Heart and vessel teams guide catheters by live X-ray. They need a ceiling-mounted C-arm angiography system with its patient table, so that the floor around the patient stays free. Hospitals order it for one room at a time. Staff must reach the patient's head and both sides, and push the tabletop by hand. It must stay put when released or when power fails. Moving heads must slow down near a body and stop on contact. Everything is wiped with disinfectant daily.

The maker builds medical equipment. It has machining, sheet-metal, welding, painting and assembly shops, and suppliers of castings, forgings, extrusions, plastics, composites, electronics and motion parts.

| Need | Target or limit |
|---|---|
| Volume | 60 a year |
| Patient | 227 kg; 1,000 N more for chest compressions, top drawn back |
| Tabletop height | from 850 mm or lower to 1,100 mm or higher |
| Tabletop float | 1,200 mm along, ±130 mm across |
| Table turn | 75° either way |
| X-ray-clear length | 1,000 mm, at most 1.5 mm aluminium equivalent |
| Beam angles | ±100° round the patient, ±40° head to foot |
| Rotational scan | 45°/s |
| Focus to image | 1,000 to 1,200 mm |
| Stand reach | 2,600 mm along, ±400 mm across; approach from the head or 90° to either side |
| Imaging chain (given) | tube 48 kg, collimator 22 kg, panel 11 kg; 18 mm tube lead with fixed 44 mm plug |
| Ceiling | M12 channels every 600 mm, 2,860 mm above the floor, up to 10 mm packing; field 5,600 x 3,400 mm |
| Accessory rails | 28.6 x 9.5 mm |
| Supply | three-phase 200 V, 4,000 W |
| Total mass | 2,000 kg |
| Standards | IEC 60601-1, IEC 60601-2-43 |

---

## What the loads come to

The patient weighs 227 × 9.81 = 2,227 N. With the top fully forward, that weight acts 1,790 mm ahead of the pedestal's axis: 4.0 kNm. This case sizes the table.

The stand's worst case is the C rolled onto its side. C, tube, column and detector are estimated at 194 kg, up to 0.9 m from their guide rollers: 1.7 kNm. Link masses below are estimates too.

## Main choices

| Question | Taken | Rejected, and why |
|---|---|---|
| Where the stand swivels | above the isocentre, on a curved hanger | above a straight post 1.41 m behind: a 90° swing moves the beam 1.41 m across, and cross travel need only be 0.4 m |
| Long travel | ball bearings inside hung extrusions | profile guides: they need a straight machined seat, and the channels support only every 600 mm |
| Roll drive | hollow reducer, lines through the middle | solid gearbox: over 200°, lines round a 150 mm radius need 0.52 m of slack |
| C drive | hardened rack | belt: the C would hang on one belt |
| Table lift | trapezoidal screw | ball screw: it runs back, so a broken belt would drop the patient |

## Ceiling to roll joint

Two 5,000 mm rails hang 1,806 mm apart between centres. Four trolleys run inside them on sixteen 6203 bearings. Side rollers guide one rail only; the other side floats, so the rails need not be exactly parallel. Cross travel uses two size 25 guides.

A 450 mm slewing ring carries the hanger. The hanger is one casting, because its arc flows into a bowl-shaped hub. A 295 mm crossed-roller ring carries the roll shaft. The cable tube through it leaves 59 mm inside its grommet, so the 44 mm plug passes there. It does not pass the C yet: the trough's 48 mm slot and the 48 mm hole to the tube lie 35 mm out of line, with 24 mm between them.

## Guiding the C

The C is a closed box, 210 mm wide and 95 mm deep, with a groove in each side. Eight track rollers run on steel liners. On its side, the C loads them with 1.7 kNm / 0.189 m = 9 kN, or 4.5 kN on each of two rollers. Bare aluminium would rut. The rollers have eccentric collars, turned from outside with the C in place, so rolling errors can be set out.

With encoders alone, a wrong count could run the C out of its rollers above the patient. Four steel blocks, screwed into the grooves, therefore meet the side rollers' blocks at -48° and +45°. The drive's peak presses on them with 3,000 Nm / 0.92 m = 3.3 kN. Should only one side meet, the two M6 screws of its roller block bear 2 × 20.1 mm² × 370 MPa = 15 kN in class 8.8. A landing at full speed is to be tested.

## A patient 1.8 m out

The top's guide blocks stand 630 mm apart. The patient lifts the rear pair with 2,227 × 1,960 / 630 = 6.9 kN. Each spar is joined to a deeper girder. Where both step down under the foot box, the patient causes 3,465 N × 458 mm × 38 mm / 812,000 mm⁴ = 74 MPa, in S355.

The patient board has carbon-fibre skins on foam. Where the skins reach their thin 1.5 mm, they see 2,227 × 350 / (37 × 666) = 32 MPa.

The ram's blocks stand only 100 mm apart, because the pedestal must telescope. Four rails share 4.0 kNm / 0.1 m, so the patient alone puts 10 kN sideways on each block. Milled groove flanks take that load, not the screws.

## Drives

| Axis | Needed | Given |
|---|---|---|
| Long travel | 870 kg to 0.15 m/s in 0.5 s, plus 1% rolling drag: 350 N | 800 N |
| Cross travel | less mass, lower speed | 800 N |
| Swivel | about 600 kg m² × 0.35 rad/s² = 210 Nm | 500 Nm |
| Roll | about 500 Nm out of balance | 3.2 × 2.5 × 119 = 952 Nm before losses, 700 rated |
| C slide | about 550 Nm | 1,300 Nm |
| Detector lift | 35 × 9.81 = 343 N | 680 N |
| Detector turn | balanced; friction to be measured | 18 Nm |
| Table lift | 672 × 9.81 + 1,000 = 7.6 kN | 7.9 kN rated, 9.0 peak; 4% spare on estimates, guide drag still to be added |

Every motor has a brake. Either of the two roll belts holds the C. The detector's screw is coupled directly to its motor and has a safety nut.

A wrong count must not wind up the panel's cables either. A pin in the detector's hub runs in a curved slot under the column's foot and ends the turn at 90° either way; the drive's peak puts 40 Nm / 0.08 m = 500 N on it.

The top floats on profile rails. Power-off brakes hold it, so it locks when the supply fails.

## Stopping before a body

The covers of detector and collimator float on switches with 8 mm of travel. Contact alone is too late. From 50°/s, with about 130 kg m² and 1,400 Nm net, the roll turns another 0.053 rad including 20 ms of reaction. That is 52 mm at the tube. Capacitive foils inside the covers therefore bring every axis down to creep speed within 100 mm of a body. The switches are the last line. The tube cover has none: there unexpected motor torque must stop the drive, at a force still to be measured.

## Pieces and processes at 60 a year

| Pieces | Material | Process, and what it asks |
|---|---|---|
| Rails, C | 6063-T6 | extruded; the C is rolled, then grooves and rack seat are milled about one centre |
| Hanger | A356 | sand-cast, with stock on its seats |
| Carriages, holder, table frames | S235, S355 | laser-cut or sawn, mostly welded; guide and ring seats milled afterwards |
| Column, wedge, cradle | 6061-T6 | cut plate; the column is screwed, so no weld bows its guides |
| Roller tracks | spring steel, stainless 301 | hard strip, rolled where the track is curved; bonded |
| Shafts, hubs, gears | C45, S235, 42CrMo4, 6061-T6 | turned; gears hobbed |
| Flat covers | DC01 | laser-cut, folded where needed |
| Sculpted covers | ABS, 3 mm | vacuum-formed with at least 1.5° draft; 60 sets do not occupy injection moulds |
| Patient board | carbon fibre, foam | routed core, infused skins |

Motors, reducers, guides, rings, racks, amplifiers, safety units and the imaging chain are bought.

## Lines

The 125 kV lead runs unbroken to the tube and is laid first. Hoses, stator lead and image fibre enter by an arm on the long carriage. All pass through hub, hanger and roll joint, then lie as a rolling loop in a trough in the C's back. Each amplifier sits near its motor.

## Building and service

The carriages and hanger are built on the bench and run into the rails from the end; then stops and caps close them. The holder's back and one cheek go on, the C is set in, and the second cheek closes it. Tube and column follow. The table is built upward from its anchor plate.

For service, the carriage runs under a ceiling hatch. Once the accessory rails and their brackets are off, the table's deck and cover lift off as one lid and bare the board's screws.

## Check

| Target | Verdict |
|---|---|
| 60 a year | met: no piece needs a high-volume mould |
| 227 kg, 1,000 N | not shown: the stresses above leave out the top's own weight, and the board's the 1,000 N; both to be added and set against the factors of IEC 60601-1, then tested |
| Height 850 to 1,100 mm | met: 814 to 1,174 |
| Float | met: 1,350 mm, ±150 mm |
| Table turn | met: 90° one way, 180° the other |
| Clear length, absorption | 1,140 mm, met; about 1.2 mm aluminium, to be tested |
| Beam angles | met: -120° to +180°; -48° to +45° |
| Scan 45°/s | 50°/s by gearing; to be tested |
| Focus to image | 993 to 1,243 mm at the panel's face; the depth of its image layer uses up some of the 7 mm at the short end, to be tested |
| Stand reach | met: 2,930 mm, ±450 mm, ±135°; the stand leaves the head or both sides free |
| Imaging chain | carried; plug missed at the C, whose slot must be widened opposite the hole |
| Ceiling | met at ceiling level: 5,010 x 3,003 mm, 3 mm packing |
| Accessory rails | met: 28.6 x 9.5 mm |
| Push by hand, stay put | not shown: brakes set without power, the top's with 400 N along; push and holding force to be measured |
| Daily disinfectant | some crack ABS under stress; covers, paint and seals to be tested with those in use |
| 200 V, 4,000 W | not shown: motors and supplies total 3,800 W before losses, so all at full power would draw 3,800 / 0.85 = 4,470 W at an assumed 85% efficiency. The controller holds the motors together to 2,500 W, which slows combined moves; with 800 W of supplies that makes 3,300 / 0.85 = 3,880 W; 3% under the limit on a guess, so input is to be measured and the 2,500 W lowered if need be |
| 2,000 kg | 1,700 to 1,800 kg estimated; to be weighed |
| Slowing, contact stop, IEC standards | missed on the end stops of swivel and roll, see below; the rest to be tested |

Weak spots I accept:

- The table cannot sink below 814 mm, where its ram stands on the base.
- Beyond 140° of roll, the detector must first run in to clear the floor.
- The ram's short guide spacing makes play at the patient's head worth measuring.
- The table's index bolt has 0.27 mm of play all round; two magnets hold the swivel without play.

One I do not accept: swivel and roll have no end stops and rely on encoders, so a wrong count could twist off the 125 kV lead. Before release, both need fixed stops that withstand their drives, which may cost a few degrees of travel. At full speed the roll brings 130 × 0.87² / 2 = 49 J to its stop and the swivel 600 × 0.17² / 2 = 9 J, so it has to be worked out where buffers for that fit round the roll shaft and inside the slewing ring. The model does not yet have these stops.

Also open: at the end of the cross travel, the swivelling hanger passes under the cable arm with an estimated 6 mm to spare. Sag and weld tolerances must be worked out, and the arm moved if they use it up.

design.py (build123d, millimetres) builds the pieces and their assembly, and ends with product, the parts list, where each made piece names the folder of its shop programs. Its other words: bodies: what moves as one, the first standing still; joins: how the copies of a body hold; joints: a tree, each at 0 in the pose drawn; stops: copies that meet at the end of a range; couples: gears, screws, belts and cables; springs: their two ends; cables: drawn only; order: each copy with the way it comes from, and how far; show: about six seconds of the product at work; stands: false if it is held, hung or bolted down; mounted: what a wall, door or bench holds; bends: pressed aside as the other moves; carries: the load of its use; yearly: how many are made in a year; spec: the ratings, loads, sizes and flows of such a product; drives: what moves each axis; tools: tool points with their payload; tolerances: datums, sizes and fits that matter, by piece. Part 1 of 7:

FILE: design.py
"""Ceiling-mounted C-arm angiography stand with its patient table. X runs across the table, +Y to the head end."""

import math
from functools import cache
from typing import NamedTuple

from build123d import *


X, Y, Z = Vector(1, 0, 0), Vector(0, 1, 0), Vector(0, 0, 1)
SIDES = (1, -1)
ISO_Z, DECK_Z, TABLE_Y = 1095, 2655, -1938
ISO = Pos(0, 0, ISO_Z)  # origin of hanger, holder, C and detector: the isocentre
DECK = Pos(0, 0, DECK_Z)  # origin of the ceiling parts: the underside of the long carriage
TABLE = Pos(0, TABLE_Y, 0)  # origin of the table: its swivel axis on the floor
THIN, TUBE_T = 1.5, 2  # sheet of the folded covers and wall of small tubes
SKIN, DRAFT, SEAM = 3, 1.5, 0.2  # wall, least draft and half the seam of the formed covers

# Metric threads: pitch, clearance hole, cap head
PITCH = {3: 0.5, 4: 0.7, 5: 0.8, 6: 1, 8: 1.25, 10: 1.5, 12: 1.75, 16: 2}
CLEAR = {3: 3.4, 4: 4.5, 5: 5.5, 6: 6.6, 8: 9, 10: 11, 12: 13.5, 16: 17.5}
HEAD = {3: 5.5, 4: 7, 5: 8.5, 6: 10, 8: 13, 10: 16, 12: 18}
FINE_PITCH = 1.5


class Guide(NamedTuple):
    """A profile rail guide: rail, block and the block's hole pattern."""
    rail_w: float
    rail_h: float
    height: float
    block_w: float
    block_l: float
    along: float
    across: float
    rail_screw: int
    rail_grip: float
    block_screw: int


class Ring(NamedTuple):
    """A slewing ring: the inner ring stands proud of the outer by step."""
    bore: float
    race: float
    d: float
    h: float
    step: float
    inner_pcd: float
    outer_pcd: float
    screw: int
    count: int


class Gearhead(NamedTuple):
    """The output end of a gearmotor: its square flange, the pitch of its four screws, pilot, body and shaft."""
    flange: float
    thick: float
    holes: float
    screw: int
    pilot: float
    body: float
    shaft: float


# Bought guides, bearings and drives
G25 = Guide(23, 22, 36, 70, 84, 45, 57, 6, 13, 8)  # HGW25
G15 = Guide(15, 15, 28, 34, 61, 26, 26, 4, 9.7, 4)  # HGH15
GUIDE_PITCH = 60
SWIVEL_RING = Ring(300, 385, 450, 45, 3, 345, 420, 10, 10)
MAIN_RING = Ring(160, 228, 295, 35, 4, 184, 270, 10, 12)  # roll joint and table swivel
TURN_RING = Ring(55, 86, 120, 15, 2, 70, 104, 5, 6)
INLINE, ANGLED, ANGLED_L, ANGLED_SERVO = Gearhead(90, 10, 70, 6, 50, 76, 19), Gearhead(100, 12, 82, 8, 80, 96, 32), 110, (55, 0, -65)
RACK, RACK_PITCH_H, RACK_SCREW_H = 12, 14.5, 6.5  # width; from its back to the pitch line and to the screws
PINION_D, SWIVEL_PINION_D, SLIDE_PINION_D, MESH = 45, 64, 120, 0.2
SEAT_STEP, SHIM_T, GROOVE_PLAY, RING_PLAY = 3, 1, 0.05, 0.1  # seats of guides and rings are milled into the weldments; the shims are chosen to the measured gap
CLAMP_HOLE = 6.6  # for the screws that hold a piece while its seats are milled
BUFFER_D, BUFFER_H, BUFFER_STUD, BUMPER_D = 20, 28, {6: 6, 8: 12}, 30
BUMPER_STROKE = 12  # the blocks of both cross travels stay on their rails through this stroke, and the long pinion on its rack
TAKE_UP, GROMMET_LIP, GROMMET_T = 2, 5, 1.5  # each way in a belt motor's slots; edge trim of the cable ways
AMP = (150, 130, 45)
SUPPLY, CONTACTOR, CONTROLLER, SOCKET = (170, 100, 45), (80, 60, 75), (120, 90, 45), (110, 70, 50)
BOARD, BOARD_HOLES, BOARD_POST = (130, 90, 1.6), (120, 80), 10
BOARD_INPUTS, BOARD_OUTPUTS, TERMINAL_Y = {"keys": -40, "cross scale": -14, "long scale": 8, "amplifier": 36}, {"24 V": -39, "long": -13, "cross": 13, "swivel": 39}, 36  # x of its plugs, along its upper and lower edge
MAGNET_D, MAGNET_H, MAGNET_HOLES = 65, 36, [(-20, 0), (20, 0)]
GUARD_TRAVEL, GUARD_BARREL, GUARD_NOSE, GUARD_STEM, GUARD_BAR_T = 8, (12, 18), 33, 8, 8  # touch switches: they open after 1, and from creep speed the drives stand within 3
GUARD_WIRE, GUARD_SPRING_D, GUARD_COILS, GUARD_FREE, GUARD_FITTED = 0.8, 10.8, 6, 31, 20
GUARD_H, READ_HEAD = GUARD_NOSE + GUARD_FITTED, (12, 46)
SENSORS, SENSOR_T, SENSOR_BOX, SENSOR_BOX_Y = {"Head": (200, 50), "Nose": (120, 50), "Pod": (400, 120)}, 1.5, (30, 12, 5), 14  # capacitive foils inside the covers

# Ceiling rails
RAIL_L, RAIL_W, RAIL_H, RAIL_X, RAIL_Y, RAIL_Z = 5000, 60, 105, 903, -785, 85
CLAMP_PITCH, CLAMP_COUNT, CLAMP_L, CLAMP_W, CLAMP_T, CLAMP_DROP = 600, 9, 90, 150, 12, 23
CLAMP_HOLES = [(12, 25), (-12, -25)]  # staggered, so that no section loses two countersinks
CLAMP_BOLT_X, CLAMP_SEAT = 63, 28  # the M12 ceiling bolts, and the flat for their ISO 7089 washers of 24
SLOT_W, LIP, TRACK_W, TRACK_T, RAIL_TOP = 17, 20, 12, 2, 10
ROLLER_D, ROLLER_W, AXLE_D, HEADROOM = 40, 12, 17, 1.5  # 6203 bearings; above them is room for 0.5 of the extrusion's tolerance and 0.2 of glue
WASHER, CIRCLIP, CIRCLIP_GROOVE, RACEWAY_W = (24, 0.5), (20.8, 1), (16.2, 1.1), 42  # DIN 988 and DIN 471 for a shaft of 17
RACEWAY_TOP = LIP + TRACK_T + ROLLER_D + HEADROOM
TRAVEL_END, STOP_L, STOP_H, STOP_PITCH, CAP_T, RAIL_WEB = 2185, 80, 35, 20, 3, 8  # from the middle of a rail to the nose of its bumper
STOP_Y = TRAVEL_END + BUFFER_H + STOP_L / 2
LONG_RACK_Y, LONG_RACK_L = -1275, 3000
LONG_RACK_HOLE, LONG_RACK_BORE, LONG_RACK_GRIP = 5.5, 9, 7.5  # hole, counterbore and the land under it: the play takes up the error of pitch over its length

# Long carriage
CARRIAGE_X, CARRIAGE_H, FOOT_BEAM, HEAD_BEAM = 870, 148, (-805, -405), (455, 665)
BEAM_T, BEAM_R, SIDE_T, SIDE_TUBE, SIDE_TUBE_T, LID_T = 6, 8, 10, 50, 3, 2
BEAM_X = CARRIAGE_X - SIDE_T
TROLLEY_YS, TROLLEY_L, TROLLEY_T, TROLLEY_Z, AXLE_Y = (550, -690), 200, 10, 68, 65
AXLE_Z = RAIL_Z + LIP + TRACK_T + ROLLER_D / 2
GUIDE_ROLLER, GUIDE_ROLLER_Z = (16, 11, 6), RAIL_Z + 8  # in the slot of the rack's rail; the other side floats
TRAVEL_PLATE, TRAVEL_PLATE_HOLES, PINION_WAY = (150, 96, 8), (124, 60), 56  # it slides up in its slots to set the pinion's mesh
LONG_DRIVE = (BEAM_X - TRAVEL_PLATE[2], -560, RAIL_Z + RACK - RACK_PITCH_H - PINION_D / 2)
LONG_RANGE = (RAIL_Y - TRAVEL_END - TROLLEY_YS[1] + TROLLEY_L / 2, RAIL_Y + TRAVEL_END - TROLLEY_YS[0] - TROLLEY_L / 2)

# Cable arm
ARM_Y, POST_X, POST, POST_H, POST_T = 540, 845, 80, 112, 5
ARM_D, ARM_T, ARM_R, ARM_Z, ARM_X = 36, 2, 60, -86, 1625
ROD_D, ROD_Z, ROD_END, STUB_D, HOOK_X = 22, -54, -10, 32, 490
STUB_Z, HOOK_Z = -208, (-158, -31)  # both stubs are cut short, so that the hanger swivels under them at the end of the cross travel
BOX_X, BOX_Y, BOX_Z, BOX_FLOOR, BOX_POST = (1485, 2025), (370, 810), 96, (97, 103), 85
ARM_WAY = 30  # for two hoses and two thin leads, whose ends are fitted after they are drawn in
PORT_X, PORT_D, PORT_H, ARM_FLANGE = 1830, 150, 35, (130, 110, 8)

# Cross carriage
TRAY_X, TRAY_Y, TRAY_Z, STEP_X, STEP_Y, STEP_Z = 330, (-405, 450), (-55, -7), 275, (-300, 330), -72
CROSS_TRAVEL, CROSS_BLOCK_X, CROSS_GUIDE_Z, CROSS_RACK_Z = 450, 220, 55, 125
SUPPORT_X, SUPPORT_Z, SUPPORT_HOLE, CHEEK_T, CROSS_SIDE_T = 290, (-30, -5), 110, 20, 8
PAD_T, PAD_BAR, RAIL_PAD, RACK_PAD = 8, 12, (1480, 40, 10), (980, 25, 6)  # as milled and as welded on; length, width and the shoulder's width
SUPPORT_Y = (FOOT_BEAM[1] + PAD_T + G25.height, HEAD_BEAM[0] - PAD_T - G25.height - SHIM_T)
CHEEK_YS = [(SUPPORT_Y[0] - SEAT_STEP, SUPPORT_Y[0] - SEAT_STEP + CHEEK_T), (SUPPORT_Y[1] + SEAT_STEP - CHEEK_T, SUPPORT_Y[1] + SEAT_STEP)]
CROSS_REACH = CROSS_TRAVEL + BUMPER_STROKE + CROSS_BLOCK_X + G25.block_l / 2
CROSS_STOP, CROSS_STOP_Y, CROSS_STOP_Z = 30, -345, 100  # square bar; its bumper meets the carriage in line with the drive cheek
CROSS_STOP_L = BEAM_X - SUPPORT_X - CROSS_TRAVEL - BUFFER_H
CROSS_DRIVE = (-60, CHEEK_YS[0][1], CROSS_RACK_Z - PINION_D / 2)
SWIVEL_DRIVE = (-(SWIVEL_RING.bore - SWIVEL_PINION_D) / 2, 0, SUPPORT_Z[1])

# Hanger and roll joint
HANGER_R, HANGER_X, HANGER_EDGE, HANGER_FOOT, HANGER_FOOT_R = (1335, 1485), 195, 22, -245, 130
HUB_R, HUB_LIP_R, HUB_LIP_Z, HUB_Z = 300, 204, (1331, 1358), 1485
HANGER_WALL, HANGER_CROWN, HUB_DECK, HUB_HOLE = 18, 5, 28, 200
WINDOW_X, WINDOW_Z, BOSS_D, SEAT_Y, SEAT_DEPTH, SEAL = 155, (-165, 570), 316, 1365, 5, (140, 170, 12)
BLUE_R, BLUE_X, BLUE_SPAN, BLUE_CORNER, BLUE_EDGE, BLUE_DRAFT = 1618, 174, (-9.3, 32), 125, 55, 4
SHAFT_D, SHAFT_BORE, SHAFT_PILOT, SHAFT_FLANGE = SEAL[0], 62, 86, (212, 20)
SHAFT_FLANGE_Y = SEAT_Y + MAIN_RING.h + MAIN_RING.step
REDUCER_Y = SHAFT_FLANGE_Y + SHAFT_FLANGE[1]
REDUCER_D, REDUCER_L, REDUCER_FLANGE, REDUCER_OUT, REDUCER_IN, REDUCER_BORE = 220, 73, (256, 18, 38), 160, 85, 70
OUTPUT_PILOT, MOUNT_D, MOUNT_LIP = (100, 4), 300, 5  # the output is centred in the shaft, and the case by its mount's lip on the outer ring
MOTOR_PLATE_Y, MOTOR_PLATE_T, MOTOR_PLATE_Z, ROLL_MOTOR_Z, EAR_ZS = REDUCER_Y + REDUCER_L, 10, (-112, 526), 343, (-70, 430)
ROLL_PULLEYS, ROLL_BELT_Y, ROLL_BELT_W, ROLL_PULLEY_W, PULLEY_RIM = (150, 60), MOTOR_PLATE_Y + 17, 15, 34, 1  # two belts, either of which holds the C
CENTRE_TUBE_D, CENTRE_TUBE_Y = SHAFT_BORE + 2 * TUBE_T, (REDUCER_Y - 30, ROLL_BELT_Y + ROLL_PULLEY_W + 3)

# Holder and slide drive
HOLDER_SPAN = (-16, 24.7)
HOLDER_SECTION = [(126, 903, 8), (138, 972, 150), (224, 1070, 22), (224, 1108, 12)]  # x, radius, corner
NECK_X, NECK_Y, NECK_Z, NECK_CORNER, NECK_EDGE = 166, (1030, 1294), (-283, 338), 45, 35
BACK_Y, BACK_Z, CHEEK_X, HOLDER_CHEEK_T = (1259, 1284), (-235, 290), 107, 16
HOLDER_TIE_D, HOLDER_TIE_R, HOLDER_TIE_ANGLES = 25, 1050, (-11, 17)
TRACK_ROLLER, TRACK_ANGLES, TRACK_PLAY = (52, 20.6, 16), (-9.2, -5.7, 14.2, 17.7), 2  # of each pair, one is set to the outer track and one to the inner
SIDE_ROLLER, SIDE_ANGLES, SIDE_BLOCK = (22, 12, 10), (-12.5, 21), (22, 16, 44)
COLLAR_D, COLLAR_L, ECCENTRIC, TRACK_STUD_L = 20, 10, 1, 20  # a track roller turns in its reamed bore by a key in its stud's outer end, with the C in place
ROLLER_NUT, NUT_WELL = (24, 8), (38, 5)  # ISO 4035 M16x1.5, which locks it, and the room for a ring spanner
DRIVE_PLATE_X, DRIVE_PLATE_Z, SLIDE_PINION_W = (-80, -68), (-70, 100), 18
BLADE_X, BLADE_SPAN, BLADE_Y, BLADE_Z, BLADE_HOLES = (18, 22), (-9, -4.5), 1120, -175, [(1070, -100), (1100, -155)]

# The C
C_R, C_X, C_SPAN, TRACK_R, GROOVE_X, STRIP, STRIP_SPAN = (895, 990), 105, (-105, 73.5), 942.5, 78, (20, 4), (-58.7, 70.2)
SLIDE_RANGE, SLIDE_STOP, SLIDE_STOP_GRIP = (-48, 45), (50, 48, 25), 17  # the stops lie in the grooves, past the ends of the side strips
C_VOID_R, C_VOID_X, LINER = (907, 954), 70, (20, 2)
TROUGH_R, TROUGH_X, TROUGH_SLOT, SLOT_SEAL = (962, 986), 68, 24, (28, 1.5)  # the cables' rolling loop lies in the C's back
SLIDE_RACK_X, SLIDE_RACK_R, SLIDE_RACK_LAND, SLIDE_RACK_GRIP = (-C_X, -73), (982, 988), 12, 5.5  # from its back to its pitch circle; it is screwed on beside the teeth
GROOVE_R = tuple(TRACK_R + s * (TRACK_ROLLER[0] / 2 + TRACK_PLAY / 2 + LINER[1]) for s in (-1, 1))
SLIDE_DRIVE = (DRIVE_PLATE_X[1], SLIDE_RACK_R[1] + SLIDE_PINION_D / 2, 0)
SADDLE_T, SADDLE_ARC, WEB_T, TUBE_SADDLE, WEDGE_SADDLE = 12, 20, 15, -90, 62
SADDLE_X = C_X - WEB_T
WEDGE_WAY, TUBE_WAY, TUBE_WAY_X, TUBE_WAY_ANGLE, TONGUE_WAY = 32, 48, 35, -71, 25  # holes for cables
LOOP_ANGLE, GRIP_SPAN, GRIP_X = 30, (3, 5), 26  # the loop's bight, and the block that grips its fixed leg
LOOP = {"125 kV": (18, -12, 57, 972), "feed": (10, 3, 42.5, 967.5), "flow": (8, 3, 42.5, 977.5), "return": (8, 13, 33, 978.5), "stator": (7, 13, 33, 970.5), "fibre": (4, 13, 33, 964.5)}  # d, x at the blade, x of the legs, radius

# X-ray tube, collimator and their covers
FOCUS_Z, TUBE_D, TUBE_Y, CRADLE_Z, LUG_Y = -730, 170, (-220, 190), -760, 115
POD_TOP, POD_X, POD_LEAN, POD_EDGE, POD_CREASE, POD_TOE = -603, 176, 9, 48, 9, -105.4
POD_OUTLINE = [(-270, -1080, 60), (-352, POD_TOP, 150), (300, POD_TOP, 620), (740, -880, 60), (400, -1080, 60)]  # y, z, corner
COLLIMATOR_COVER, COLLIMATOR_TOP = (232, 358), -405
COLLIMATOR, COLLIMATOR_NECK, TUBE_GUARD = (150, 210), (100, 160), (90, 230)
GUARD_FRAME_Z = COLLIMATOR_TOP - SKIN - GUARD_H
POD_SCREW = (96, 85)
COLLIMATOR_DRAFT, COLLIMATOR_SENSOR_Z, POD_SENSOR = 7, -520, (40, -750)
TUBE_DECK = POD_TOP - SKIN - POD_SCREW[0] * math.tan(math.radians(DRAFT)) - 25

# Wedge bracket, column and detector
WEDGE_Y, WEDGE_Z, WEDGE_SLOPE, WEDGE_FLOOR = 230, 622, 3.6, (355, 6)
WEDGE_CREASE, WEDGE_RELIEF = [(180, 825), (420, 748), (620, 655)], 3  # a tapering band along the C is set back; its blend is a step
WEDGE_FRONT_Y, TONGUE = (240, 252), (60, 44)
COLUMN_Y, COLUMN_X, COLUMN_Z = 228, 120, (660, 1275)
COLUMN_OUTLINE = [(118, 1275, 28), (114, 965, 500), (62, 765, 170), (-72, 690, 16), (-72, 600, 16)]  # y, z, corner
PANEL_OUTLINE, PANEL_X = [(82, 1243, 45), (68, 935, 500), (26, 785, 170), (-108, 700, 18), (-108, 600, 18)], 108
LIFT, COLUMN_T, COLUMN_CHEEK_X, COLUMN_GUIDE_X, COLUMN_BLOCK_ZS = 250, 12, (92, 100), 55, (705, 965)
MAST_X, MAST_Z = 75, (COLUMN_Z[0] + COLUMN_T, 1000)
COLUMN_SEAT, ROOF_T = 2, 8  # the rails lie in milled grooves; the column's frame is screwed together, so that no weld bows them
COLUMN_RAIL_Y, ROOF_Z = COLUMN_Y - COLUMN_T + COLUMN_SEAT, MAST_Z[1] + LIFT
MAST_Y = COLUMN_RAIL_Y - G15.height
SCREW_Y, LIFT_PLATE_Z, NUT_Z, NUT_BLOCK = 140, (1054, 1064), 775, (72, 25)
LIFT_SERVO, LIFT_SUPPORT, LANTERN_H, COUPLING = (60, 116, 50, 10, 70, 5, 4), (52, 30, (-14, 12), 10, 42, 4), 50, (26, 15)
COUPLING_Z = LIFT_PLATE_Z[1] + 21
MODULE, GEAR_TEETH, PINION_TEETH, GEAR_W, BACKLASH = 1.5, 80, 20, 8, 0.1
TURN_Y = MODULE * (GEAR_TEETH + PINION_TEETH) / 2
TURN_Z = MAST_Z[0] - 2  # the ring's seat
DETECTOR_TURN, TURN_STOP_R, TURN_SLOT = (-90, 90), 80, (9, 6, 10)  # the stop pin's slot: width, depth, and the holes at its ends
GEAR_Z = TURN_Z + TURN_RING.h + TURN_RING.step
BRIDGE_Z, BRIDGE, BRIDGE_LEG, TURN_PILOT, TURN_MOTOR_L = TURN_Z + 30, (96, 40, 5), 16, 16.1, 130
DETECTOR, DETECTOR_Z, BAND_Z, HOOD_DRAFT, DISC_D = (418, 320), (497, 647), (535, 569), 8, 200
CARRIER, PANEL_POST, FLAT_PANEL, GRID_T, DETECTOR_GUARD = (350, 250, 8), 75, (344, 284, 40), 4, (370, 190)  # the image field is 300 x 240
CARRIER_Z = DETECTOR_Z[1] - SKIN - CARRIER[2]
GUARD_BAR_Z = CARRIER_Z - PANEL_POST - GUARD_BAR_T
PANEL_Z, PAN_RIM = GUARD_BAR_Z - FLAT_PANEL[2], BAND_Z[0] + 1
HOOD_RIM = PAN_RIM + GUARD_TRAVEL + 1
KEYPAD_Z, KEYPAD_H, KEYPAD_LS = 598, 44, (130, 88)

# Table: floor plate, base and lift
FLOOR, FLOOR_T, FLOOR_R, ANCHOR_T = 1400, 3, 4, 20
ANCHOR, ANCHOR_WINDOW, ANCHOR_WINDOWS, ANCHOR_HOLES, SWIVEL_STOP_R, TABLE_SWIVEL = 1200, 330, 700, 1080, 164, (-90, 180)
STOP_PIN_D, STOP_PIN_H, STOP_PIN_ANGLE, STOP_PIN_FIT = 25, 56, -45, 0.04
SWIVEL_BRAKE, SCALE_R, SCALE_RING, SCALE_ANGLE = (215, -130), 185, (14, 1.5), 300
LOCK_R, LOCK_ANGLE, LOCK_STEP, LOCK_D, LOCK_NOSE, LOCK_HOLES, LOCK_STROKE, LOCK_H = 210, 240, 15, 16, 30, 38, 15, 70
BASE_Z = ANCHOR_T + MAIN_RING.h + MAIN_RING.step
TABLE_RING_Z, TABLE_HUB_D, TABLE_HUB_PLAY, TABLE_HUB_SPIGOT, TABLE_WAY = ANCHOR_T - SEAT_STEP, 212, 0.15, 8, 150  # the ring lies in a bored seat, and a hub centres the base on it
TABLE_HUB_Z, INDEX_D, JACK_SEAT = (BASE_Z - SEAT_STEP, BASE_Z + SEAT_STEP), 16.5, 70.4  # the bolt has 0.27 of play all round, against 0.2 of error in these seats
BASE_X, BASE_Y, BASE_TOP = 250, (-520, 250), BASE_Z + 20
PLINTH_X, PLINTH_Y, PLINTH_Z = 286, (-547, 283), (27, 122)
HOUSING_X, HOUSING_Y, HOUSING_TOP, HOUSING_TOP_Y = 188, (-533, -240), 335, -440
LOWER_SLEEVE, UPPER_SLEEVE = (190, 218, 40, (BASE_TOP, 535)), (200, 228, 48, (308, 783))  # x, y, corner, z
EDGE, EDGE_LIP, SAFETY_PAD, PAD_LEAD = (8, 12), (3.5, 12), (480, 130, 8), (40, -340)  # they form the lower rim of the upper sleeve and the underside of the upper box
TABLE_LIFT = (-160, 200)
RAM_X, RAM_Y, RAM_Z, RAM_T, LIFT_GUIDE_Y, LIFT_BLOCK_ZS, UPRIGHT = 100, 100, (BASE_TOP - TABLE_LIFT[0], 785), 20, 58, (482, 582), (140, 622, 20)
RAM_SIDE_X, RAM_ARM_Y, RAM_ARM_Z, NUT_PLATE_T = (RAM_X + SEAT_STEP - RAM_T, RAM_X + SEAT_STEP), (-288, 355), 715, 15  # the arms reach under both cross guides
UPRIGHT_X = RAM_X + G25.height - SEAT_STEP
NUT_PLATE_Z, JACK_D, JACK_TOP, JACK_PULLEYS, JACK_BELT_Z, JACK_MOTOR_Y, JACK_POST = 345, 32, 600, (100, 40), 96, -313.5, 40
LIFT_STOP_Y, LIFT_STOP_Z, SLEEVE_BAR = 120, 282, (12, 300, 35)

# Table: slides and top
FRAME_X, FRAME_Y, FRAME_Z, FRAME_NOSE = 246, (-290, 385), (708, 799), 95
UPPER_BOX_Y, UPPER_BOX_Z, UPPER_BOX_T, HOOD_Z, HOOD_Y = (-426, -292), 530, 6, (768, 860), 303
HEAD_Y, HEAD_TOP, RISER, CROSS_YS, TABLE_CROSS = (-424, 370), 800, (40, 30), (335, -295), 150
SLIDER_X, SLIDER_Y, SLIDER_T, RIB_X, RIB_Y, RIB_Z = 320, (-455, 386), 12, (215, 225), (-270, 290), 805
SLIDER_Z = HEAD_TOP + RISER[1] + G25.height
SLIDER_BEAM, SLIDER_BEAM_X, SLIDER_TAIL, RAIL_BRAKE_Y = (70, 30), 160, (272, -845), -295  # the tail lies in the foot box
SPAR_Z = SLIDER_Z + SLIDER_T + G25.height
SPAR_X, SPAR_T, SPAR_Y, LONG_BLOCK_YS, TABLE_LONG, TONGUE_END, TIE_YS = 222, 25, (-885, 1235), (-170, -800), 1350, 760, (400, -200)
GIRDER_X, GIRDER_Z, GIRDER_TAPER_Y, SPAR_STRIP_Z = (275, 300), 884, 400, (916, 928)
STOP_LUG, STOP_LUG_Y, BUMPER_H = (40, 30, 32), -663, 17
BUMPER_Z = SLIDER_Z + SLIDER_T + SLIDER_BEAM[1] + BUMPER_H
BACKSTOP_Y, CROSS_LUG_PITCH, STRIKER_T = -45, 120, 15
STRIKER_X = STOP_LUG[1] / 2 + BUFFER_H + TABLE_CROSS
TOP_Z, TOP_X, TOP_Y, TOP_RIM, TOP_RAMP = 974, 350, (-352, 1243), 880, (1000, 908, 1220)
DECK_X, DECK_T, DECK_R, TIE, DRIVER_WAY = 343, 3, 4, 25, 11
SPAR_TOP = TOP_Z - THIN - DECK_T
GUIDE_X = SPAR_X + SPAR_T / 2
BOARD_PLAN = [(0, 2578, 0), (132, 2578, 45), (132, 2226, 15), (SPAR_X, 2170, 25)]  # x, y, corner
BOARD_UNDERSIDE = [(2580, 950), (1820, 947), (1440, 934), (1290, 916.5)]  # y, z
BOARD_SKIN, BOARD_INSERT = 1.5, 40  # with the foam, as dense to X-rays as 1.2 of aluminium
BOARD_TOP = TOP_Z - THIN  # one plane from the tip through the clamp, where the top cover lies on it
BOARD_SKINS = (BOARD_SKIN, BOARD_SKIN, BOARD_SKIN, 4.5)  # upper and lower skin at each point of the underside: the root's extra plies drop off inward at 1 in 50
SIDE_RAIL, SIDE_RAIL_X, SIDE_RAIL_Y, SIDE_RAIL_Z = (9.5, 28.6), 357, (-312, 1214), 931  # the 1 1/8 x 3/8 inch accessory rail
RAIL_BRACKET, BRACKET_HOLES = (50, 20), [(-14, 0), (14, 0)]
FOOT_X, FOOT_Y, FOOT_Z, SKIRT_Y, SKIRT_Z = 328, -896, (865, 951), (-480, -319), 807
PAN_Z, PAN_STEP_Y, KEY_WINDOW, KEY_Z, KEY_PANEL_X, KEY_PANEL_T = (761, 796), -736, (-715, -501, 803), 822, -312, 3
KEYS = {"small": (16, 16, (-526, -558, -646)), "wide": (38, 16, (-603,)), "large": (24, 24, (-685,))}  # length, height, places


# ---------------------------------------------------------------- patterns

def tan(angle):
    return math.tan(math.radians(angle))


def polar(r, angle):
    return r * math.cos(math.radians(angle)), r * math.sin(math.radians(angle))


def circle(pcd, count, start=0):
    return [polar(pcd / 2, start + 360 * k / count) for k in range(count)]


def grid(a, b, at=(0, 0)):
    return [(at[0] + i * a / 2, at[1] + j * b / 2) for i in SIDES for j in SIDES]


def row(first, last, count):
    return [first + (last - first) * k / (count - 1) for k in range(count)]


def guide_holes(length):
    spans = int((length - GUIDE_PITCH / 2) // GUIDE_PITCH)
    return row(-spans * GUIDE_PITCH / 2, spans * GUIDE_PITCH / 2, spans + 1)


def frame(origin, up, along=None):
    """A place whose Z points along up, and whose X points along along."""
    return Location(Plane(origin, x_dir=along or (Y if abs(Vector(up).X) > 0.9 else X - Vector(up) * Vector(up).X), z_dir=up))


def on(place, points, z=0):
    return [place * Pos(u, v, z) for u, v in points]


FLIP, HALF_TURN = Rot(180, 0, 0), Rot(0, 0, 180)
RAILS = [Pos(s * RAIL_X, RAIL_Y, RAIL_Z) * Rot(0, 0, 90 - 90 * s) for s in SIDES]
CLAMP_YS = [CLAMP_PITCH * (k - CLAMP_COUNT // 2) for k in range(CLAMP_COUNT)]
RAIL_STOPS = [r * t * Pos(0, STOP_Y, RACEWAY_TOP) for r in RAILS for t in (Location(), HALF_TURN)]
CAP_HOLES = [(19, 10), (-24.5, 85)]
TROLLEYS = [Pos(s * RAIL_X, y, 0) for s in SIDES for y in TROLLEY_YS]
LONG_RACK = frame((RAIL_X - RAIL_W / 2 + RACK, LONG_RACK_Y, RAIL_Z + RACK), -X, Y)  # Z along the screws, Y toward the teeth
CROSS_RACK_L = 2 * CROSS_TRAVEL + 80
CROSS_RACK = frame((CROSS_DRIVE[0], FOOT_BEAM[1] + PAD_T, CROSS_RACK_Z + RACK_PITCH_H), Y)
LONG_RACK_HOLES, CROSS_RACK_HOLES = row(-1470, 1470, 8), row(-470, 470, 4)
CROSS_GUIDES = [frame((0, FOOT_BEAM[1] + PAD_T, CROSS_GUIDE_Z), Y), frame((0, HEAD_BEAM[0] - PAD_T, CROSS_GUIDE_Z), -Y, -X)]
CROSS_BLOCKS = [g * Pos(s * CROSS_BLOCK_X, 0, 0) for g in CROSS_GUIDES for s in SIDES]
CROSS_GUIDE_L = 2 * CROSS_REACH
CROSS_STOPS = [frame((s * BEAM_X, CROSS_STOP_Y, CROSS_STOP_Z), -s * X) for s in SIDES]
LONG_MOTOR, CROSS_MOTOR, SWIVEL_MOTOR = frame(LONG_DRIVE, X, Z), frame(CROSS_DRIVE, -Y, -Z), frame(SWIVEL_DRIVE, -Z, Y)
SWIVEL_BEARING = Pos(0, 0, SUPPORT_Z[0] + SEAT_STEP) * FLIP
BEAM_AMP, BEAM_SUPPLY, BEAM_CONTROLLER, *BEAM_CONTACTORS = (Pos(x, -640, BEAM_T) for x in (380, -200, -10, 140, 240))
CROSS_AMPS = [Pos(180, -262, SUPPORT_Z[1]) * HALF_TURN, Pos(-170, 310, SUPPORT_Z[1])]
BOX_SOCKET = Pos(BOX_X[0] + 4 + SOCKET[1] / 2, ARM_Y - 80, BOX_FLOOR[1]) * Rot(0, 0, 90)
RAIL_SOCKET = frame((RAIL_X - RAIL_W / 2, -600, RAIL_Z + 88), -X, Y)
LEAD_CLAMP, LEAD_CLAMP_H = RAILS[1] * RAILS[0].inverse() * RAIL_SOCKET, 20  # on the other rail, in the like holes
FOOT_WAYS, HEAD_WAY, CROSS_WAY = [Pos(x, y, CARRIAGE_H) for x, y in ((560, -690), (-450, -520))], Pos(480, 560, CARRIAGE_H), Pos(30, 30, CARRIAGE_H)
BOX_WAY, RAM_WAY, SLIDER_WAY = frame((0, UPPER_BOX_Y[1], 750), -Y), Pos(0, -370, RAM_Z[1]), Pos(0, -390, SLIDER_Z)
CABLE_WAYS = {"Lid": (120, 90, 20, LID_T), "Cross": (200, 320, 30, LID_T), "Box": (36, 36, 12, UPPER_BOX_T), "Ram": (120, 70, 20, HEAD_TOP - RAM_Z[1]), "Slider": (44, 44, 15, SLIDER_T)}  # length, width, corner, wall
ROLL_AXIS = frame((0, 0, 0), Y, X)  # Z along the roll axis
ROLL_MOTOR = frame((0, MOTOR_PLATE_Y, ROLL_MOTOR_Z), Y)
ROLL_AMP, SLIDE_AMP = frame((0, MOTOR_PLATE_Y, 465), -Y, -X), frame((0, BACK_Y[0], 205), -Y)
SLIDE_MOTOR = frame(SLIDE_DRIVE, -X, Z)
TRACK_ROLLERS = [frame((s * CHEEK_X, *polar(TRACK_R + k * TRACK_PLAY / 2, a)), -s * X, Vector(0, *polar(1, a + 90))) for s in SIDES for k, a in zip((1, -1, -1, 1), TRACK_ANGLES)]
COLLAR_SEATS = [at * Pos(ECCENTRIC, 0, 0) for at in TRACK_ROLLERS]
ROLLER_NUTS = [at * Pos(0, 0, NUT_WELL[1] - HOLDER_CHEEK_T) * FLIP for at in TRACK_ROLLERS]
SIDE_BLOCK_R = TRACK_R - SIDE_ROLLER[1] / 2 - 1
SIDE_BLOCKS = [Rot(a, 0, 0) * frame((s * CHEEK_X, SIDE_BLOCK_R, 0), Y, -s * X) for s in SIDES for a in SIDE_ANGLES]
SIDE_ROLLER_X = CHEEK_X - GROOVE_X - STRIP[1] - SIDE_ROLLER[0] / 2 - 0.1
SIDE_BLOCK_CORNER = (SIDE_BLOCK[2] / 2, SIDE_BLOCK_R - SIDE_BLOCK[1])
SLIDE_STOP_STEP = math.degrees(math.atan2(*SIDE_BLOCK_CORNER) + math.asin(SLIDE_STOP[1] / 2 / math.hypot(*SIDE_BLOCK_CORNER)))  # from the middle of a side roller's block to that of the stop which it meets
SLIDE_STOPS = [Rot(a, 0, 0) * frame((s * GROOVE_X, TRACK_R, 0), s * X, Y) for a in (SIDE_ANGLES[0] - SLIDE_STOP_STEP - SLIDE_RANGE[1], SIDE_ANGLES[1] + SLIDE_STOP_STEP - SLIDE_RANGE[0]) for s in SIDES]
HOLDER_TIES = [frame((0, *polar(HOLDER_TIE_R, a)), X) for a in HOLDER_TIE_ANGLES]
WEDGE_BOTTOM = Pos(0, WEDGE_FRONT_Y[1], WEDGE_Z) * Rot(WEDGE_SLOPE, 0, 0)
WEDGE_AMP, TRIM = WEDGE_BOTTOM * Pos(0, 90, WEDGE_FLOOR[1]) * HALF_TURN, WEDGE_BOTTOM * Pos(0, 255, WEDGE_FLOOR[1])
JUNCTION = frame((0, WEDGE_FRONT_Y[1], 780), Y, -X)
TUBE_GUARDS, DETECTOR_GUARDS = on(Pos(0, 0, GUARD_FRAME_Z), grid(*TUBE_GUARD)), on(Pos(0, 0, GUARD_BAR_Z) * FLIP, grid(*DETECTOR_GUARD))
COLUMN_GUIDE_Z = (MAST_Z[0] + 2, MAST_Z[1] + LIFT - 2)
COLUMN_GUIDES = [frame((s * COLUMN_GUIDE_X, COLUMN_RAIL_Y, sum(COLUMN_GUIDE_Z) / 2), -Y, Z) for s in SIDES]
COLUMN_BLOCKS = [g * Pos(z - sum(COLUMN_GUIDE_Z) / 2, 0, 0) for g in COLUMN_GUIDES for z in COLUMN_BLOCK_ZS]
COLUMN_GUIDE_L = COLUMN_GUIDE_Z[1] - COLUMN_GUIDE_Z[0]
LIFT_SCREW, LIFT_MOTOR = Pos(0, SCREW_Y, LIFT_PLATE_Z[0]), Pos(0, SCREW_Y, LIFT_PLATE_Z[1] + LANTERN_H) * Rot(0, 0, 90) * FLIP
TURN_MOTOR = Pos(0, TURN_Y, BRIDGE_Z + BRIDGE[2]) * FLIP
LIFT_GUIDES = [frame((s * RAM_X, k * LIFT_GUIDE_Y, sum(RAM_Z) / 2), s * X, Z) for s in SIDES for k in SIDES]
LIFT_BLOCKS = [g * Pos(z - sum(RAM_Z) / 2, 0, 0) for g in LIFT_GUIDES for z in LIFT_BLOCK_ZS]
LIFT_GUIDE_L = RAM_Z[1] - RAM_Z[0] - 2
UPRIGHTS = [Location(), Pos(-SHIM_T, 0, 0) * HALF_TURN]
SUPPORT_CLAMPS = [Pos(x, y, SUPPORT_Z[0]) for x in (-250, 250) for y in (-150, 150)]
CHEEK_CLAMPS = [frame((x, 0, 120), Y) for x in (-200, 200)]
UPRIGHT_CLAMPS = [frame((0, y, z), X) for y in (-120, 120) for z in (150, 570)]
RAM_CLAMPS = [frame((0, 0, z), X) for z in (270, 510, 750)]
FOOT_CLAMPS = [Pos(x, y, HANGER_FOOT) for x in (-50, 50) for y in (1385, 1430)]
ANCHOR_CLAMPS, BASE_CLAMPS = on(Location(), circle(600, 4)), on(Location(), [(s * x, y) for s in SIDES for x, y in ((100, 225), (200, -330))])
JACK = Rot(0, 0, 90)
JACK_MOTOR = frame((0, JACK_MOTOR_Y, BASE_TOP + JACK_POST + 8), -Z, X)
JACK_AMP = Pos(0, -450, BASE_TOP) * HALF_TURN
TABLE_SUPPLY, TABLE_BOARD = (frame((x, UPPER_BOX_Y[1] - UPPER_BOX_T, 660), -Y) for x in (110, -110))
SLIDER_GUIDES = [Pos(0, y, HEAD_TOP + RISER[1]) for y in CROSS_YS]
SLIDER_BLOCKS = [g * Pos(s * (G25.block_l / 2 + 1), 0, 0) for g in SLIDER_GUIDES for s in SIDES]
SLIDER_GUIDE_L = 2 * (TABLE_CROSS + G25.block_l + READ_HEAD[0] + 2)
TOP_GUIDE_Y = (SPAR_Y[0] + 5, SPAR_Y[1] - 5)
TOP_GUIDES = [frame((s * GUIDE_X, sum(TOP_GUIDE_Y) / 2, SPAR_Z), -Z, Y) for s in SIDES]
TOP_BLOCKS = [g * Pos(y - sum(TOP_GUIDE_Y) / 2, 0, 0) for g in TOP_GUIDES for y in LONG_BLOCK_YS]
TOP_CLAMP = TOP_GUIDES[0] * Pos(RAIL_BRAKE_Y - sum(TOP_GUIDE_Y) / 2, 0, 0)
TOP_GUIDE_L = TOP_GUIDE_Y[1] - TOP_GUIDE_Y[0]
LONG_READER, CROSS_READER = TOP_CLAMP * HALF_TURN, SLIDER_BLOCKS[2]
BRAKE_LEAD, READER_LEAD = frame((0, RAIL_BRAKE_Y, SPAR_Z - 18), X), frame((0, RAIL_BRAKE_Y - (G25.block_l + READ_HEAD[0]) / 2, SPAR_Z - 26), X)
STOP_LUGS = [Pos(s * SLIDER_BEAM_X, STOP_LUG_Y, SLIDER_Z + SLIDER_T + SLIDER_BEAM[1]) for s in SIDES]
STOP_REACH = STOP_LUG[1] / 2 + BUFFER_H + TIE / 2
# Two ties pass over the stop lugs, and two meet their bumpers.
SPAR_TIES = [*(Pos(0, y, SPAR_TOP - TIE / 2 - 1) for y in TIE_YS), *(Pos(0, STOP_LUG_Y + y, BUMPER_Z + 5) for y in (STOP_REACH + TABLE_LONG, -STOP_REACH))]
MAGNETS = [Pos(0, y, HEAD_TOP + MAGNET_H) * FLIP for y in (135, 235)]
SWIVEL_MAGNETS = [frame((s * SWIVEL_BRAKE[0], SWIVEL_BRAKE[1], BASE_Z), -Z, Y) for s in SIDES]
SWIVEL_READER, SWIVEL_LEAD = Pos(*polar(SCALE_R, SCALE_ANGLE), BASE_TOP), (-62, -178)
LOCK = Pos(*polar(LOCK_R, LOCK_ANGLE), BASE_TOP)
INDEX_HOLES = [Pos(*polar(LOCK_R, LOCK_ANGLE + a), 0) for a in range(TABLE_SWIVEL[0], TABLE_SWIVEL[1] + 1, LOCK_STEP)]
STOP_PIN = Pos(*polar(SWIVEL_STOP_R, STOP_PIN_ANGLE), 0)
SWIVEL_LUGS = [Rot(0, 0, STOP_PIN_ANGLE - a) * Pos(SWIVEL_STOP_R, s * (STOP_PIN_D / 2 + BUFFER_H + STOP_LUG[1] / 2), BASE_Z) * FLIP for a, s in zip(TABLE_SWIVEL, SIDES)]
CROSS_LUGS = [Pos(0, BACKSTOP_Y + s * CROSS_LUG_PITCH / 2, HEAD_TOP) * Rot(0, 0, -90) for s in SIDES]
RAIL_BRACKETS = [frame((s * GIRDER_X[1], y, SIDE_RAIL_Z), s * X) for s in SIDES for y in row(SIDE_RAIL_Y[0] + 70, SIDE_RAIL_Y[1] - 70, 4)]
# Every link that carries mains has an earth stud beside a unit: body, origin, the unit's place and size, and the stud's place from there
EARTHED = [("long carriage", DECK, BEAM_AMP, AMP, (97, -40)), ("cross carriage", DECK, CROSS_AMPS[1], AMP, (97, -40)), ("hanger", ISO, ROLL_AMP, AMP, (97, -40)), ("holder", ISO, SLIDE_AMP, AMP, (95, -40)),
           ("C", ISO, WEDGE_AMP, AMP, (81, -95)), ("table base", TABLE, JACK_AMP, AMP, (-97, -40)), ("ram", TABLE, TABLE_SUPPLY, SUPPLY, (107, -40))]
EARTH_LUGS, LUG_T = [(DECK, RAIL_SOCKET * Pos(-130, 0, 0)), *((origin, unit * Pos(*at, 0) * Rot(0, 0, 90)) for _, origin, unit, _, at in EARTHED)], 2


def side_of_cover(x, y, z, lean):
    """A screw's seat on a cover's side that faces away from x = 0 and leans toward lean."""
    return frame((x, y, z), (X * math.copysign(1, x) + lean).normalized())


# ---------------------------------------------------------------- screws
# All but the covers' screws go in with medium thread locker, and so do the studs of the side and guide rollers.

class Screws(NamedTuple):
    """A set of like fasteners. Each seat lies under a head, with Z pointing out; grip is what is clamped before the thread begins."""
    name: str
    kind: str
    d: int
    length: float
    grip: float
    origin: Location
    seats: list
    high: float


FASTENERS = []


def screws(origin, d, length, grip, seats, kind="Screw", high=0):
    name = f"{kind} {'M' * (kind != 'Dowel')}{d}x{high or length}"
    FASTENERS.append(Screws(name, kind, d, length, grip, origin, list(seats), high))
    return FASTENERS[-1]


def posts(origin, d, high, seats):
    return screws(origin, d, d + 2, 0, seats, "Post", high)


def on_posts(under, length, grip, kind="Cover screw"):
    return screws(under.origin, under.d, length, grip, [s * Pos(0, 0, under.high + grip) for s in under.seats], kind)


def buffers(origin, d, seats, kind="Buffer"):
    return screws(origin, d, BUFFER_STUD[d], 0, seats, kind, BUFFER_H)


def bumpers(*lugs):
    """Each is a stop lug's place and the side of it that has a bumper."""
    return buffers(TABLE, 8, [at * frame((0, s * STOP_LUG[1] / 2, BUMPER_H), s * Y) for at, s in lugs], "Bumper")


def dowels(origin, d, length, seats):
    """Each seat lies in the joint's face; half of the pin stands on either side."""
    return screws(origin, d, length, 0, [s * Pos(0, 0, -length / 2) for s in seats], "Dowel")


def guide_screws(origin, g, guides, rail_l, length):
    return screws(origin, g.rail_screw, length, g.rail_grip, [at * Pos(u, 0, g.rail_grip) for at in guides for u in guide_holes(rail_l)])


def block_screws(origin, g, blocks, grip, length, kind="Screw"):
    return screws(origin, g.block_screw, length, grip, [s for at in blocks for s in on(at, grid(g.along, g.across), g.height + grip)], kind)


def flange_screws(origin, motor, head=INLINE, length=20):
    return screws(origin, head.screw, length, head.thick, on(motor * FLIP, grid(head.holes, head.holes), head.thick))


def case_holes(size):
    return [(s * (size[0] / 2 - 6), s * (size[1] / 2 - 15)) for s in SIDES]


def case_screws(origin, size, *places):
    return screws(origin, 4, 8, 3, [s for at in places for s in on(at, case_holes(size), 3)])


def ring_holes(ring, pcd):
    return circle(pcd, ring.count, 180 / ring.count)


CLAMP_SCREWS = screws(DECK, 8, 25, CLAMP_T, [s for r in RAILS for y in CLAMP_YS for s in on(r * Pos(0, y, RAIL_H + CLAMP_T), CLAMP_HOLES)], "Flush screw")
STOP_SCREWS = screws(DECK, 8, 45, STOP_H, [at * Pos(0, s * STOP_PITCH / 2, -STOP_H) * FLIP for at in RAIL_STOPS for s in SIDES])  # from below, through the slot
RAIL_BUMPERS = buffers(DECK, 8, [at * frame((0, -STOP_L / 2, -STOP_H / 2), -Y) for at in RAIL_STOPS], "Bumper")
CAP_SCREWS = screws(DECK, 4, 12, CAP_T, [r * frame((x, s * (RAIL_L / 2 + CAP_T), z), s * Y) for r in RAILS for s in SIDES for x, z in CAP_HOLES], "Cover screw")
LONG_RACK_SCREWS = screws(DECK, 4, 16, LONG_RACK_GRIP, [LONG_RACK * Pos(u, RACK_SCREW_H, LONG_RACK_GRIP) for u in LONG_RACK_HOLES], "Rack screw")
RAIL_SOCKET_SCREWS = screws(DECK, 4, 10, 3, on(RAIL_SOCKET, [(-40, 0), (40, 0)], 3))
LEAD_CLAMP_SCREWS = screws(DECK, 4, 10, 3, on(LEAD_CLAMP, [(-40, 0), (40, 0)], 3))
RAIL_EARTH, BEAM_EARTH, CROSS_EARTH, HANGER_EARTH, HOLDER_EARTH, C_EARTH, BASE_EARTH, RAM_EARTH = (screws(origin, 5, 8, LUG_T, [at * Pos(0, 0, LUG_T)], "Earth screw") for origin, at in EARTH_LUGS)
LONG_MOTOR_SCREWS = flange_screws(DECK, LONG_MOTOR, length=16)
TRAVEL_PLATE_SCREWS = screws(DECK, 8, 16, TRAVEL_PLATE[2], on(LONG_MOTOR * FLIP, grid(*TRAVEL_PLATE_HOLES[::-1])))
BEAM_CASE_SCREWS = [case_screws(DECK, size, *at) for size, *at in ((AMP, BEAM_AMP), (SUPPLY, BEAM_SUPPLY), (CONTROLLER, BEAM_CONTROLLER), (CONTACTOR, *BEAM_CONTACTORS))]
FOOT_LID_SCREWS, HEAD_LID_SCREWS = (screws(DECK, 4, 10, LID_T, [Pos(s * (CARRIAGE_X - SIDE_T / 2), y, CARRIAGE_H + LID_T) for s in SIDES for y in (a + 30, b - 30)], "Cover screw") for a, b in (FOOT_BEAM, HEAD_BEAM))
CROSS_GUIDE_SCREWS = guide_screws(DECK, G25, CROSS_GUIDES, CROSS_GUIDE_L, 25)
CROSS_RACK_SCREWS = screws(DECK, 4, 25, RACK, [CROSS_RACK * Pos(u, RACK_SCREW_H, RACK) for u in CROSS_RACK_HOLES], "Painted screw")
CARRIAGE_BUMPERS = buffers(DECK, 8, [at * Pos(0, 0, CROSS_STOP_L) for at in CROSS_STOPS], "Bumper")

CROSS_BLOCK_SCREWS = [block_screws(DECK, G25, blocks, CHEEK_T - SEAT_STEP + shim, 30) for blocks, shim in ((CROSS_BLOCKS[:2], 0), (CROSS_BLOCKS[2:], SHIM_T))]
CROSS_MOTOR_SCREWS, SWIVEL_MOTOR_SCREWS = flange_screws(DECK, CROSS_MOTOR), flange_screws(DECK, SWIVEL_MOTOR, ANGLED, 25)
CROSS_AMP_SCREWS = case_screws(DECK, AMP, *CROSS_AMPS)
CROSS_LID_SCREWS = screws(DECK, 4, 10, LID_T, [Pos(s * 250, y, CARRIAGE_H + LID_T) for s in SIDES for y in (sum(ys) / 2 for ys in CHEEK_YS)], "Cover screw")
TRAY_POSTS = posts(DECK, 4, SUPPORT_Z[0] - TRAY_Z[0] - SKIN, [Pos(s * 240, y, SUPPORT_Z[0]) * FLIP for s in SIDES for y in (-335, 380)])
TRAY_SCREWS = on_posts(TRAY_POSTS, 10, SKIN)
BOX_FLOOR_T = BOX_FLOOR[1] - BOX_FLOOR[0]
ARM_SCREWS = screws(DECK, 5, 12, BOX_FLOOR_T, on(Pos(ARM_X, ARM_Y, BOX_FLOOR[1]), grid(100, 80)))
PORT_SCREWS = screws(DECK, 5, 12, BOX_FLOOR_T, on(Pos(PORT_X, ARM_Y + 50, BOX_FLOOR[1]), circle(110, 3, 90)))
BOX_SOCKET_SCREWS = case_screws(DECK, SOCKET, BOX_SOCKET)
BOX_POSTS = posts(DECK, 4, BOX_POST, on(Pos(sum(BOX_X) / 2, sum(BOX_Y) / 2, BOX_FLOOR[1]), grid(480, 380)))
BOX_SCREWS = on_posts(BOX_POSTS, 8, THIN)
HOOK_SCREW = screws(DECK, 6, 12, 0, [Pos(HOOK_X, ARM_Y, ROD_Z + ROD_D / 2 + 12)], "Set screw")
SWIVEL_OUTER_SCREWS = screws(DECK, 10, 45, SUPPORT_Z[1] - SUPPORT_Z[0] - SEAT_STEP, on(Pos(0, 0, SUPPORT_Z[1]), ring_holes(SWIVEL_RING, SWIVEL_RING.outer_pcd)))
SWIVEL_INNER_SCREWS = screws(ISO, 10, 55, 34, on(Pos(0, 0, HUB_Z + 34), ring_holes(SWIVEL_RING, SWIVEL_RING.inner_pcd)))
HUB_DOWELS = dowels(ISO, 10, 30, on(Pos(0, 0, HUB_Z), circle(SWIVEL_RING.inner_pcd, 2)))
MOUNT_SCREWS = screws(ISO, 10, 80, 65, on(ROLL_AXIS, ring_holes(MAIN_RING, MAIN_RING.outer_pcd), SEAT_Y + 65))
SHAFT_SCREWS = screws(ISO, 10, 45, SHAFT_FLANGE[1], on(ROLL_AXIS, ring_holes(MAIN_RING, MAIN_RING.inner_pcd), REDUCER_Y), "Flush screw")
OUTPUT_HOLES, CASE_HOLES, ADAPTER_HOLES = circle(128, 8), circle(238, 8), circle(195, 4, 45)
OUTPUT_SCREWS = screws(ISO, 10, 80, 62, on(ROLL_AXIS, OUTPUT_HOLES, REDUCER_Y + 62))
CASE_SCREWS = screws(ISO, 8, 35, 20, on(ROLL_AXIS, CASE_HOLES, REDUCER_Y + REDUCER_FLANGE[2]))
ADAPTER_SCREWS = screws(ISO, 6, 20, MOTOR_PLATE_T, on(ROLL_AXIS, ADAPTER_HOLES, MOTOR_PLATE_Y + MOTOR_PLATE_T))
ROLL_MOTOR_SCREWS = screws(ISO, 6, 20, MOTOR_PLATE_T, on(ROLL_MOTOR, circle(90, 4, 45), MOTOR_PLATE_T))
ROLL_AMP_SCREWS = case_screws(ISO, AMP, ROLL_AMP)
BLUE_PULL = Rot(sum(BLUE_SPAN) / 2, 0, 0)
BLUE_CHORD = (HANGER_R[1] + 2) * math.cos(math.radians(BLUE_SPAN[1] - BLUE_SPAN[0]) / 2)
BLUE_WAY = Vector(0, *polar(1, sum(BLUE_SPAN) / 2))
EAR_Y = MOTOR_PLATE_Y + MOTOR_PLATE_T / 2
EAR_XS = [BLUE_X - (Vector(0, EAR_Y, z).dot(BLUE_WAY) - BLUE_CHORD) * tan(BLUE_DRAFT) for z in EAR_ZS]
BLUE_SCREWS = screws(ISO, 4, 12, SKIN, [side_of_cover(s * x, EAR_Y, z, BLUE_WAY * tan(BLUE_DRAFT)) for s in SIDES for x, z in zip(EAR_XS, EAR_ZS)], "Blue screw")
BACK_SCREWS = screws(ISO, 12, 45, 25, on(frame((0, BACK_Y[0], 0), -Y), circle(112, 6, 30)))
CHEEK_SCREWS = [screws(ISO, 10, 30, HOLDER_CHEEK_T, [frame((s * (CHEEK_X + HOLDER_CHEEK_T), sum(BACK_Y) / 2, z), s * X) for z in row(-200, 255, 4)]) for s in SIDES]
TIE_SCREWS = [screws(ISO, 10, 30, HOLDER_CHEEK_T, [at * frame((0, 0, s * (CHEEK_X + HOLDER_CHEEK_T)), s * Z) for at in HOLDER_TIES]) for s in SIDES]
SIDE_BLOCK_SCREWS = screws(ISO, 6, 25, HOLDER_CHEEK_T + SHIM_T, [b * frame((-HOLDER_CHEEK_T, s * 14, -SIDE_BLOCK[1] / 2), -X) for b in SIDE_BLOCKS for s in SIDES], "Button screw")
SLIDE_MOTOR_SCREWS = flange_screws(ISO, SLIDE_MOTOR, ANGLED, 25)
SLIDE_AMP_SCREWS = case_screws(ISO, AMP, SLIDE_AMP)
BLADE_POSTS = posts(ISO, 8, CHEEK_X - BLADE_X[1], [frame((CHEEK_X, y, z), -X) for y, z in BLADE_HOLES])
BLADE_SCREWS = on_posts(BLADE_POSTS, 16, BLADE_X[1] - BLADE_X[0], "Button screw")
HOLDER_POSTS = posts(ISO, 4, NECK_X - SKIN - CHEEK_X - HOLDER_CHEEK_T, [frame((s * (CHEEK_X + HOLDER_CHEEK_T), 1195, z), s * X) for s in SIDES for z in (-170, 225)])
HOLDER_SCREWS = on_posts(HOLDER_POSTS, 10, SKIN)
SLIDE_RACK_SCREWS = screws(ISO, 4, 12, SLIDE_RACK_GRIP, [Rot(a, 0, 0) * frame((SLIDE_RACK_X[1] - SLIDE_RACK_LAND / 2, SLIDE_RACK_R[0] + SLIDE_RACK_GRIP, 0), Y) for a in row(C_SPAN[0] + 3, C_SPAN[1] - 3, 16)], "Painted screw")
SLIDE_STOP_SCREWS = screws(ISO, 6, 25, SLIDE_STOP_GRIP, [s for at in SLIDE_STOPS for s in on(at, grid(20, 20, (-5.5, 0)), SLIDE_STOP_GRIP)])
SADDLE_HOLES = [Rot(a, 0, 0) * frame((s * 45, C_R[0] - SADDLE_T, 0), -Y) for a in (-6, 0, 6) for s in SIDES]
CRADLE_SCREWS, WEDGE_SCREWS = (screws(ISO, 10, 25, SADDLE_T, [Rot(a, 0, 0) * h for h in SADDLE_HOLES]) for a in (TUBE_SADDLE, WEDGE_SADDLE))
SADDLE_PINS = [Rot(-3, 0, 0) * frame((s * 60, C_R[0], 0), -Y) for s in SIDES]  # reamed through saddle and C together, once the beam is aligned
CRADLE_DOWELS, WEDGE_DOWELS = (dowels(ISO, 8, 2 * SADDLE_T, [Rot(a, 0, 0) * h for h in SADDLE_PINS]) for a in (TUBE_SADDLE, WEDGE_SADDLE))
TUBE_SCREWS = screws(ISO, 8, 30, 15, on(Pos(0, 0, CRADLE_Z + 15), grid(2 * C_X - WEB_T, 2 * LUG_Y)))
COLLIMATOR_SCREWS = screws(ISO, 6, 16, 6, on(Pos(0, 0, TUBE_DECK + 6), grid(60, COLLIMATOR[1] + 16)))
POD_POSTS = posts(ISO, 4, 25, on(Pos(0, 0, TUBE_DECK), grid(*(2 * v for v in POD_SCREW))))
POD_SCREWS = on_posts(POD_POSTS, 10, SKIN + 0.1)
GUARD_FRAME_SCREWS = screws(ISO, 4, 16, GUARD_BAR_T, on(Pos(0, 0, GUARD_FRAME_Z), grid(50, COLLIMATOR[1] - 24)))
COLLIMATOR_COVER_SCREWS, DETECTOR_PAN_SCREWS = (screws(ISO, 4, 10, SKIN, [at * Pos(0, 0, GUARD_H + SKIN) for at in guards], "Cover screw") for guards in (TUBE_GUARDS, DETECTOR_GUARDS))
WEDGE_FLOOR_SCREWS = screws(ISO, 4, 16, WEDGE_FLOOR[1], [WEDGE_BOTTOM * Pos(s * (C_X - WEB_T / 2), y, 0) * FLIP for s in SIDES for y in (30, 270)], "Cover screw")
WEDGE_AMP_SCREWS = case_screws(ISO, AMP, WEDGE_AMP)
JUNCTION_HOLES = [(-40, 0), (40, 0)]
JUNCTION_SCREWS = screws(ISO, 4, 20, WEDGE_FRONT_Y[1] - WEDGE_FRONT_Y[0], on(JUNCTION * FLIP, JUNCTION_HOLES, WEDGE_FRONT_Y[1] - WEDGE_FRONT_Y[0]))
TRIM_SCREWS = screws(ISO, 5, 30, 25, on(TRIM, [(-50, 0), (50, 0)], 25))
TONGUE_Z = MAST_Z[0] + TONGUE[1] / 2 + 1
MAST_SCREWS = screws(ISO, 8, 30, COLUMN_T, on(frame((0, MAST_Y - COLUMN_T, TONGUE_Z), -Y), grid(41, 24)))
MAST_DOWELS = dowels(ISO, 6, 20, on(frame((0, MAST_Y, TONGUE_Z), -Y), circle(44, 2)))
COLUMN_GUIDE_SCREWS = guide_screws(ISO, G15, COLUMN_GUIDES, COLUMN_GUIDE_L, 16)
CHEEK_LINE = sum(COLUMN_CHEEK_X) / 2
COLUMN_CHEEK_SCREWS = screws(ISO, 4, 20, COLUMN_T, [frame((s * CHEEK_LINE, COLUMN_Y, z), Y) for s in SIDES for z in row(715, 1215, 5)], "Painted screw")
COLUMN_FOOT_SCREWS = screws(ISO, 4, 20, COLUMN_T, [frame((s * x, COLUMN_Y, COLUMN_Z[0] + COLUMN_T / 2), Y) for s in SIDES for x in (40, 78)], "Painted screw")
COLUMN_SOLE_SCREWS = screws(ISO, 4, 20, COLUMN_T, [Pos(s * CHEEK_LINE, y, COLUMN_Z[0]) * FLIP for s in SIDES for y in (10, 95, 180)], "Painted screw")
COLUMN_ROOF_SCREWS = screws(ISO, 4, 16, ROOF_T, [Pos(s * CHEEK_LINE, y, ROOF_Z + ROOF_T) for s in SIDES for y in (150, 200)])
COLUMN_BLOCK_SCREWS = block_screws(ISO, G15, COLUMN_BLOCKS, COLUMN_T, 16)
LIFT_PLATE_SCREWS = screws(ISO, 5, 16, 8, [frame((s * COLUMN_CHEEK_X[1], y, sum(LIFT_PLATE_Z) / 2), s * X) for s in SIDES for y in (SCREW_Y - 4, SCREW_Y + 20)])
LIFT_SUPPORT_SCREWS = screws(ISO, 4, 14, 6, on(LIFT_SCREW * FLIP, circle(42, 4, 45), 6))
LIFT_PLATE_T = LIFT_PLATE_Z[1] - LIFT_PLATE_Z[0]
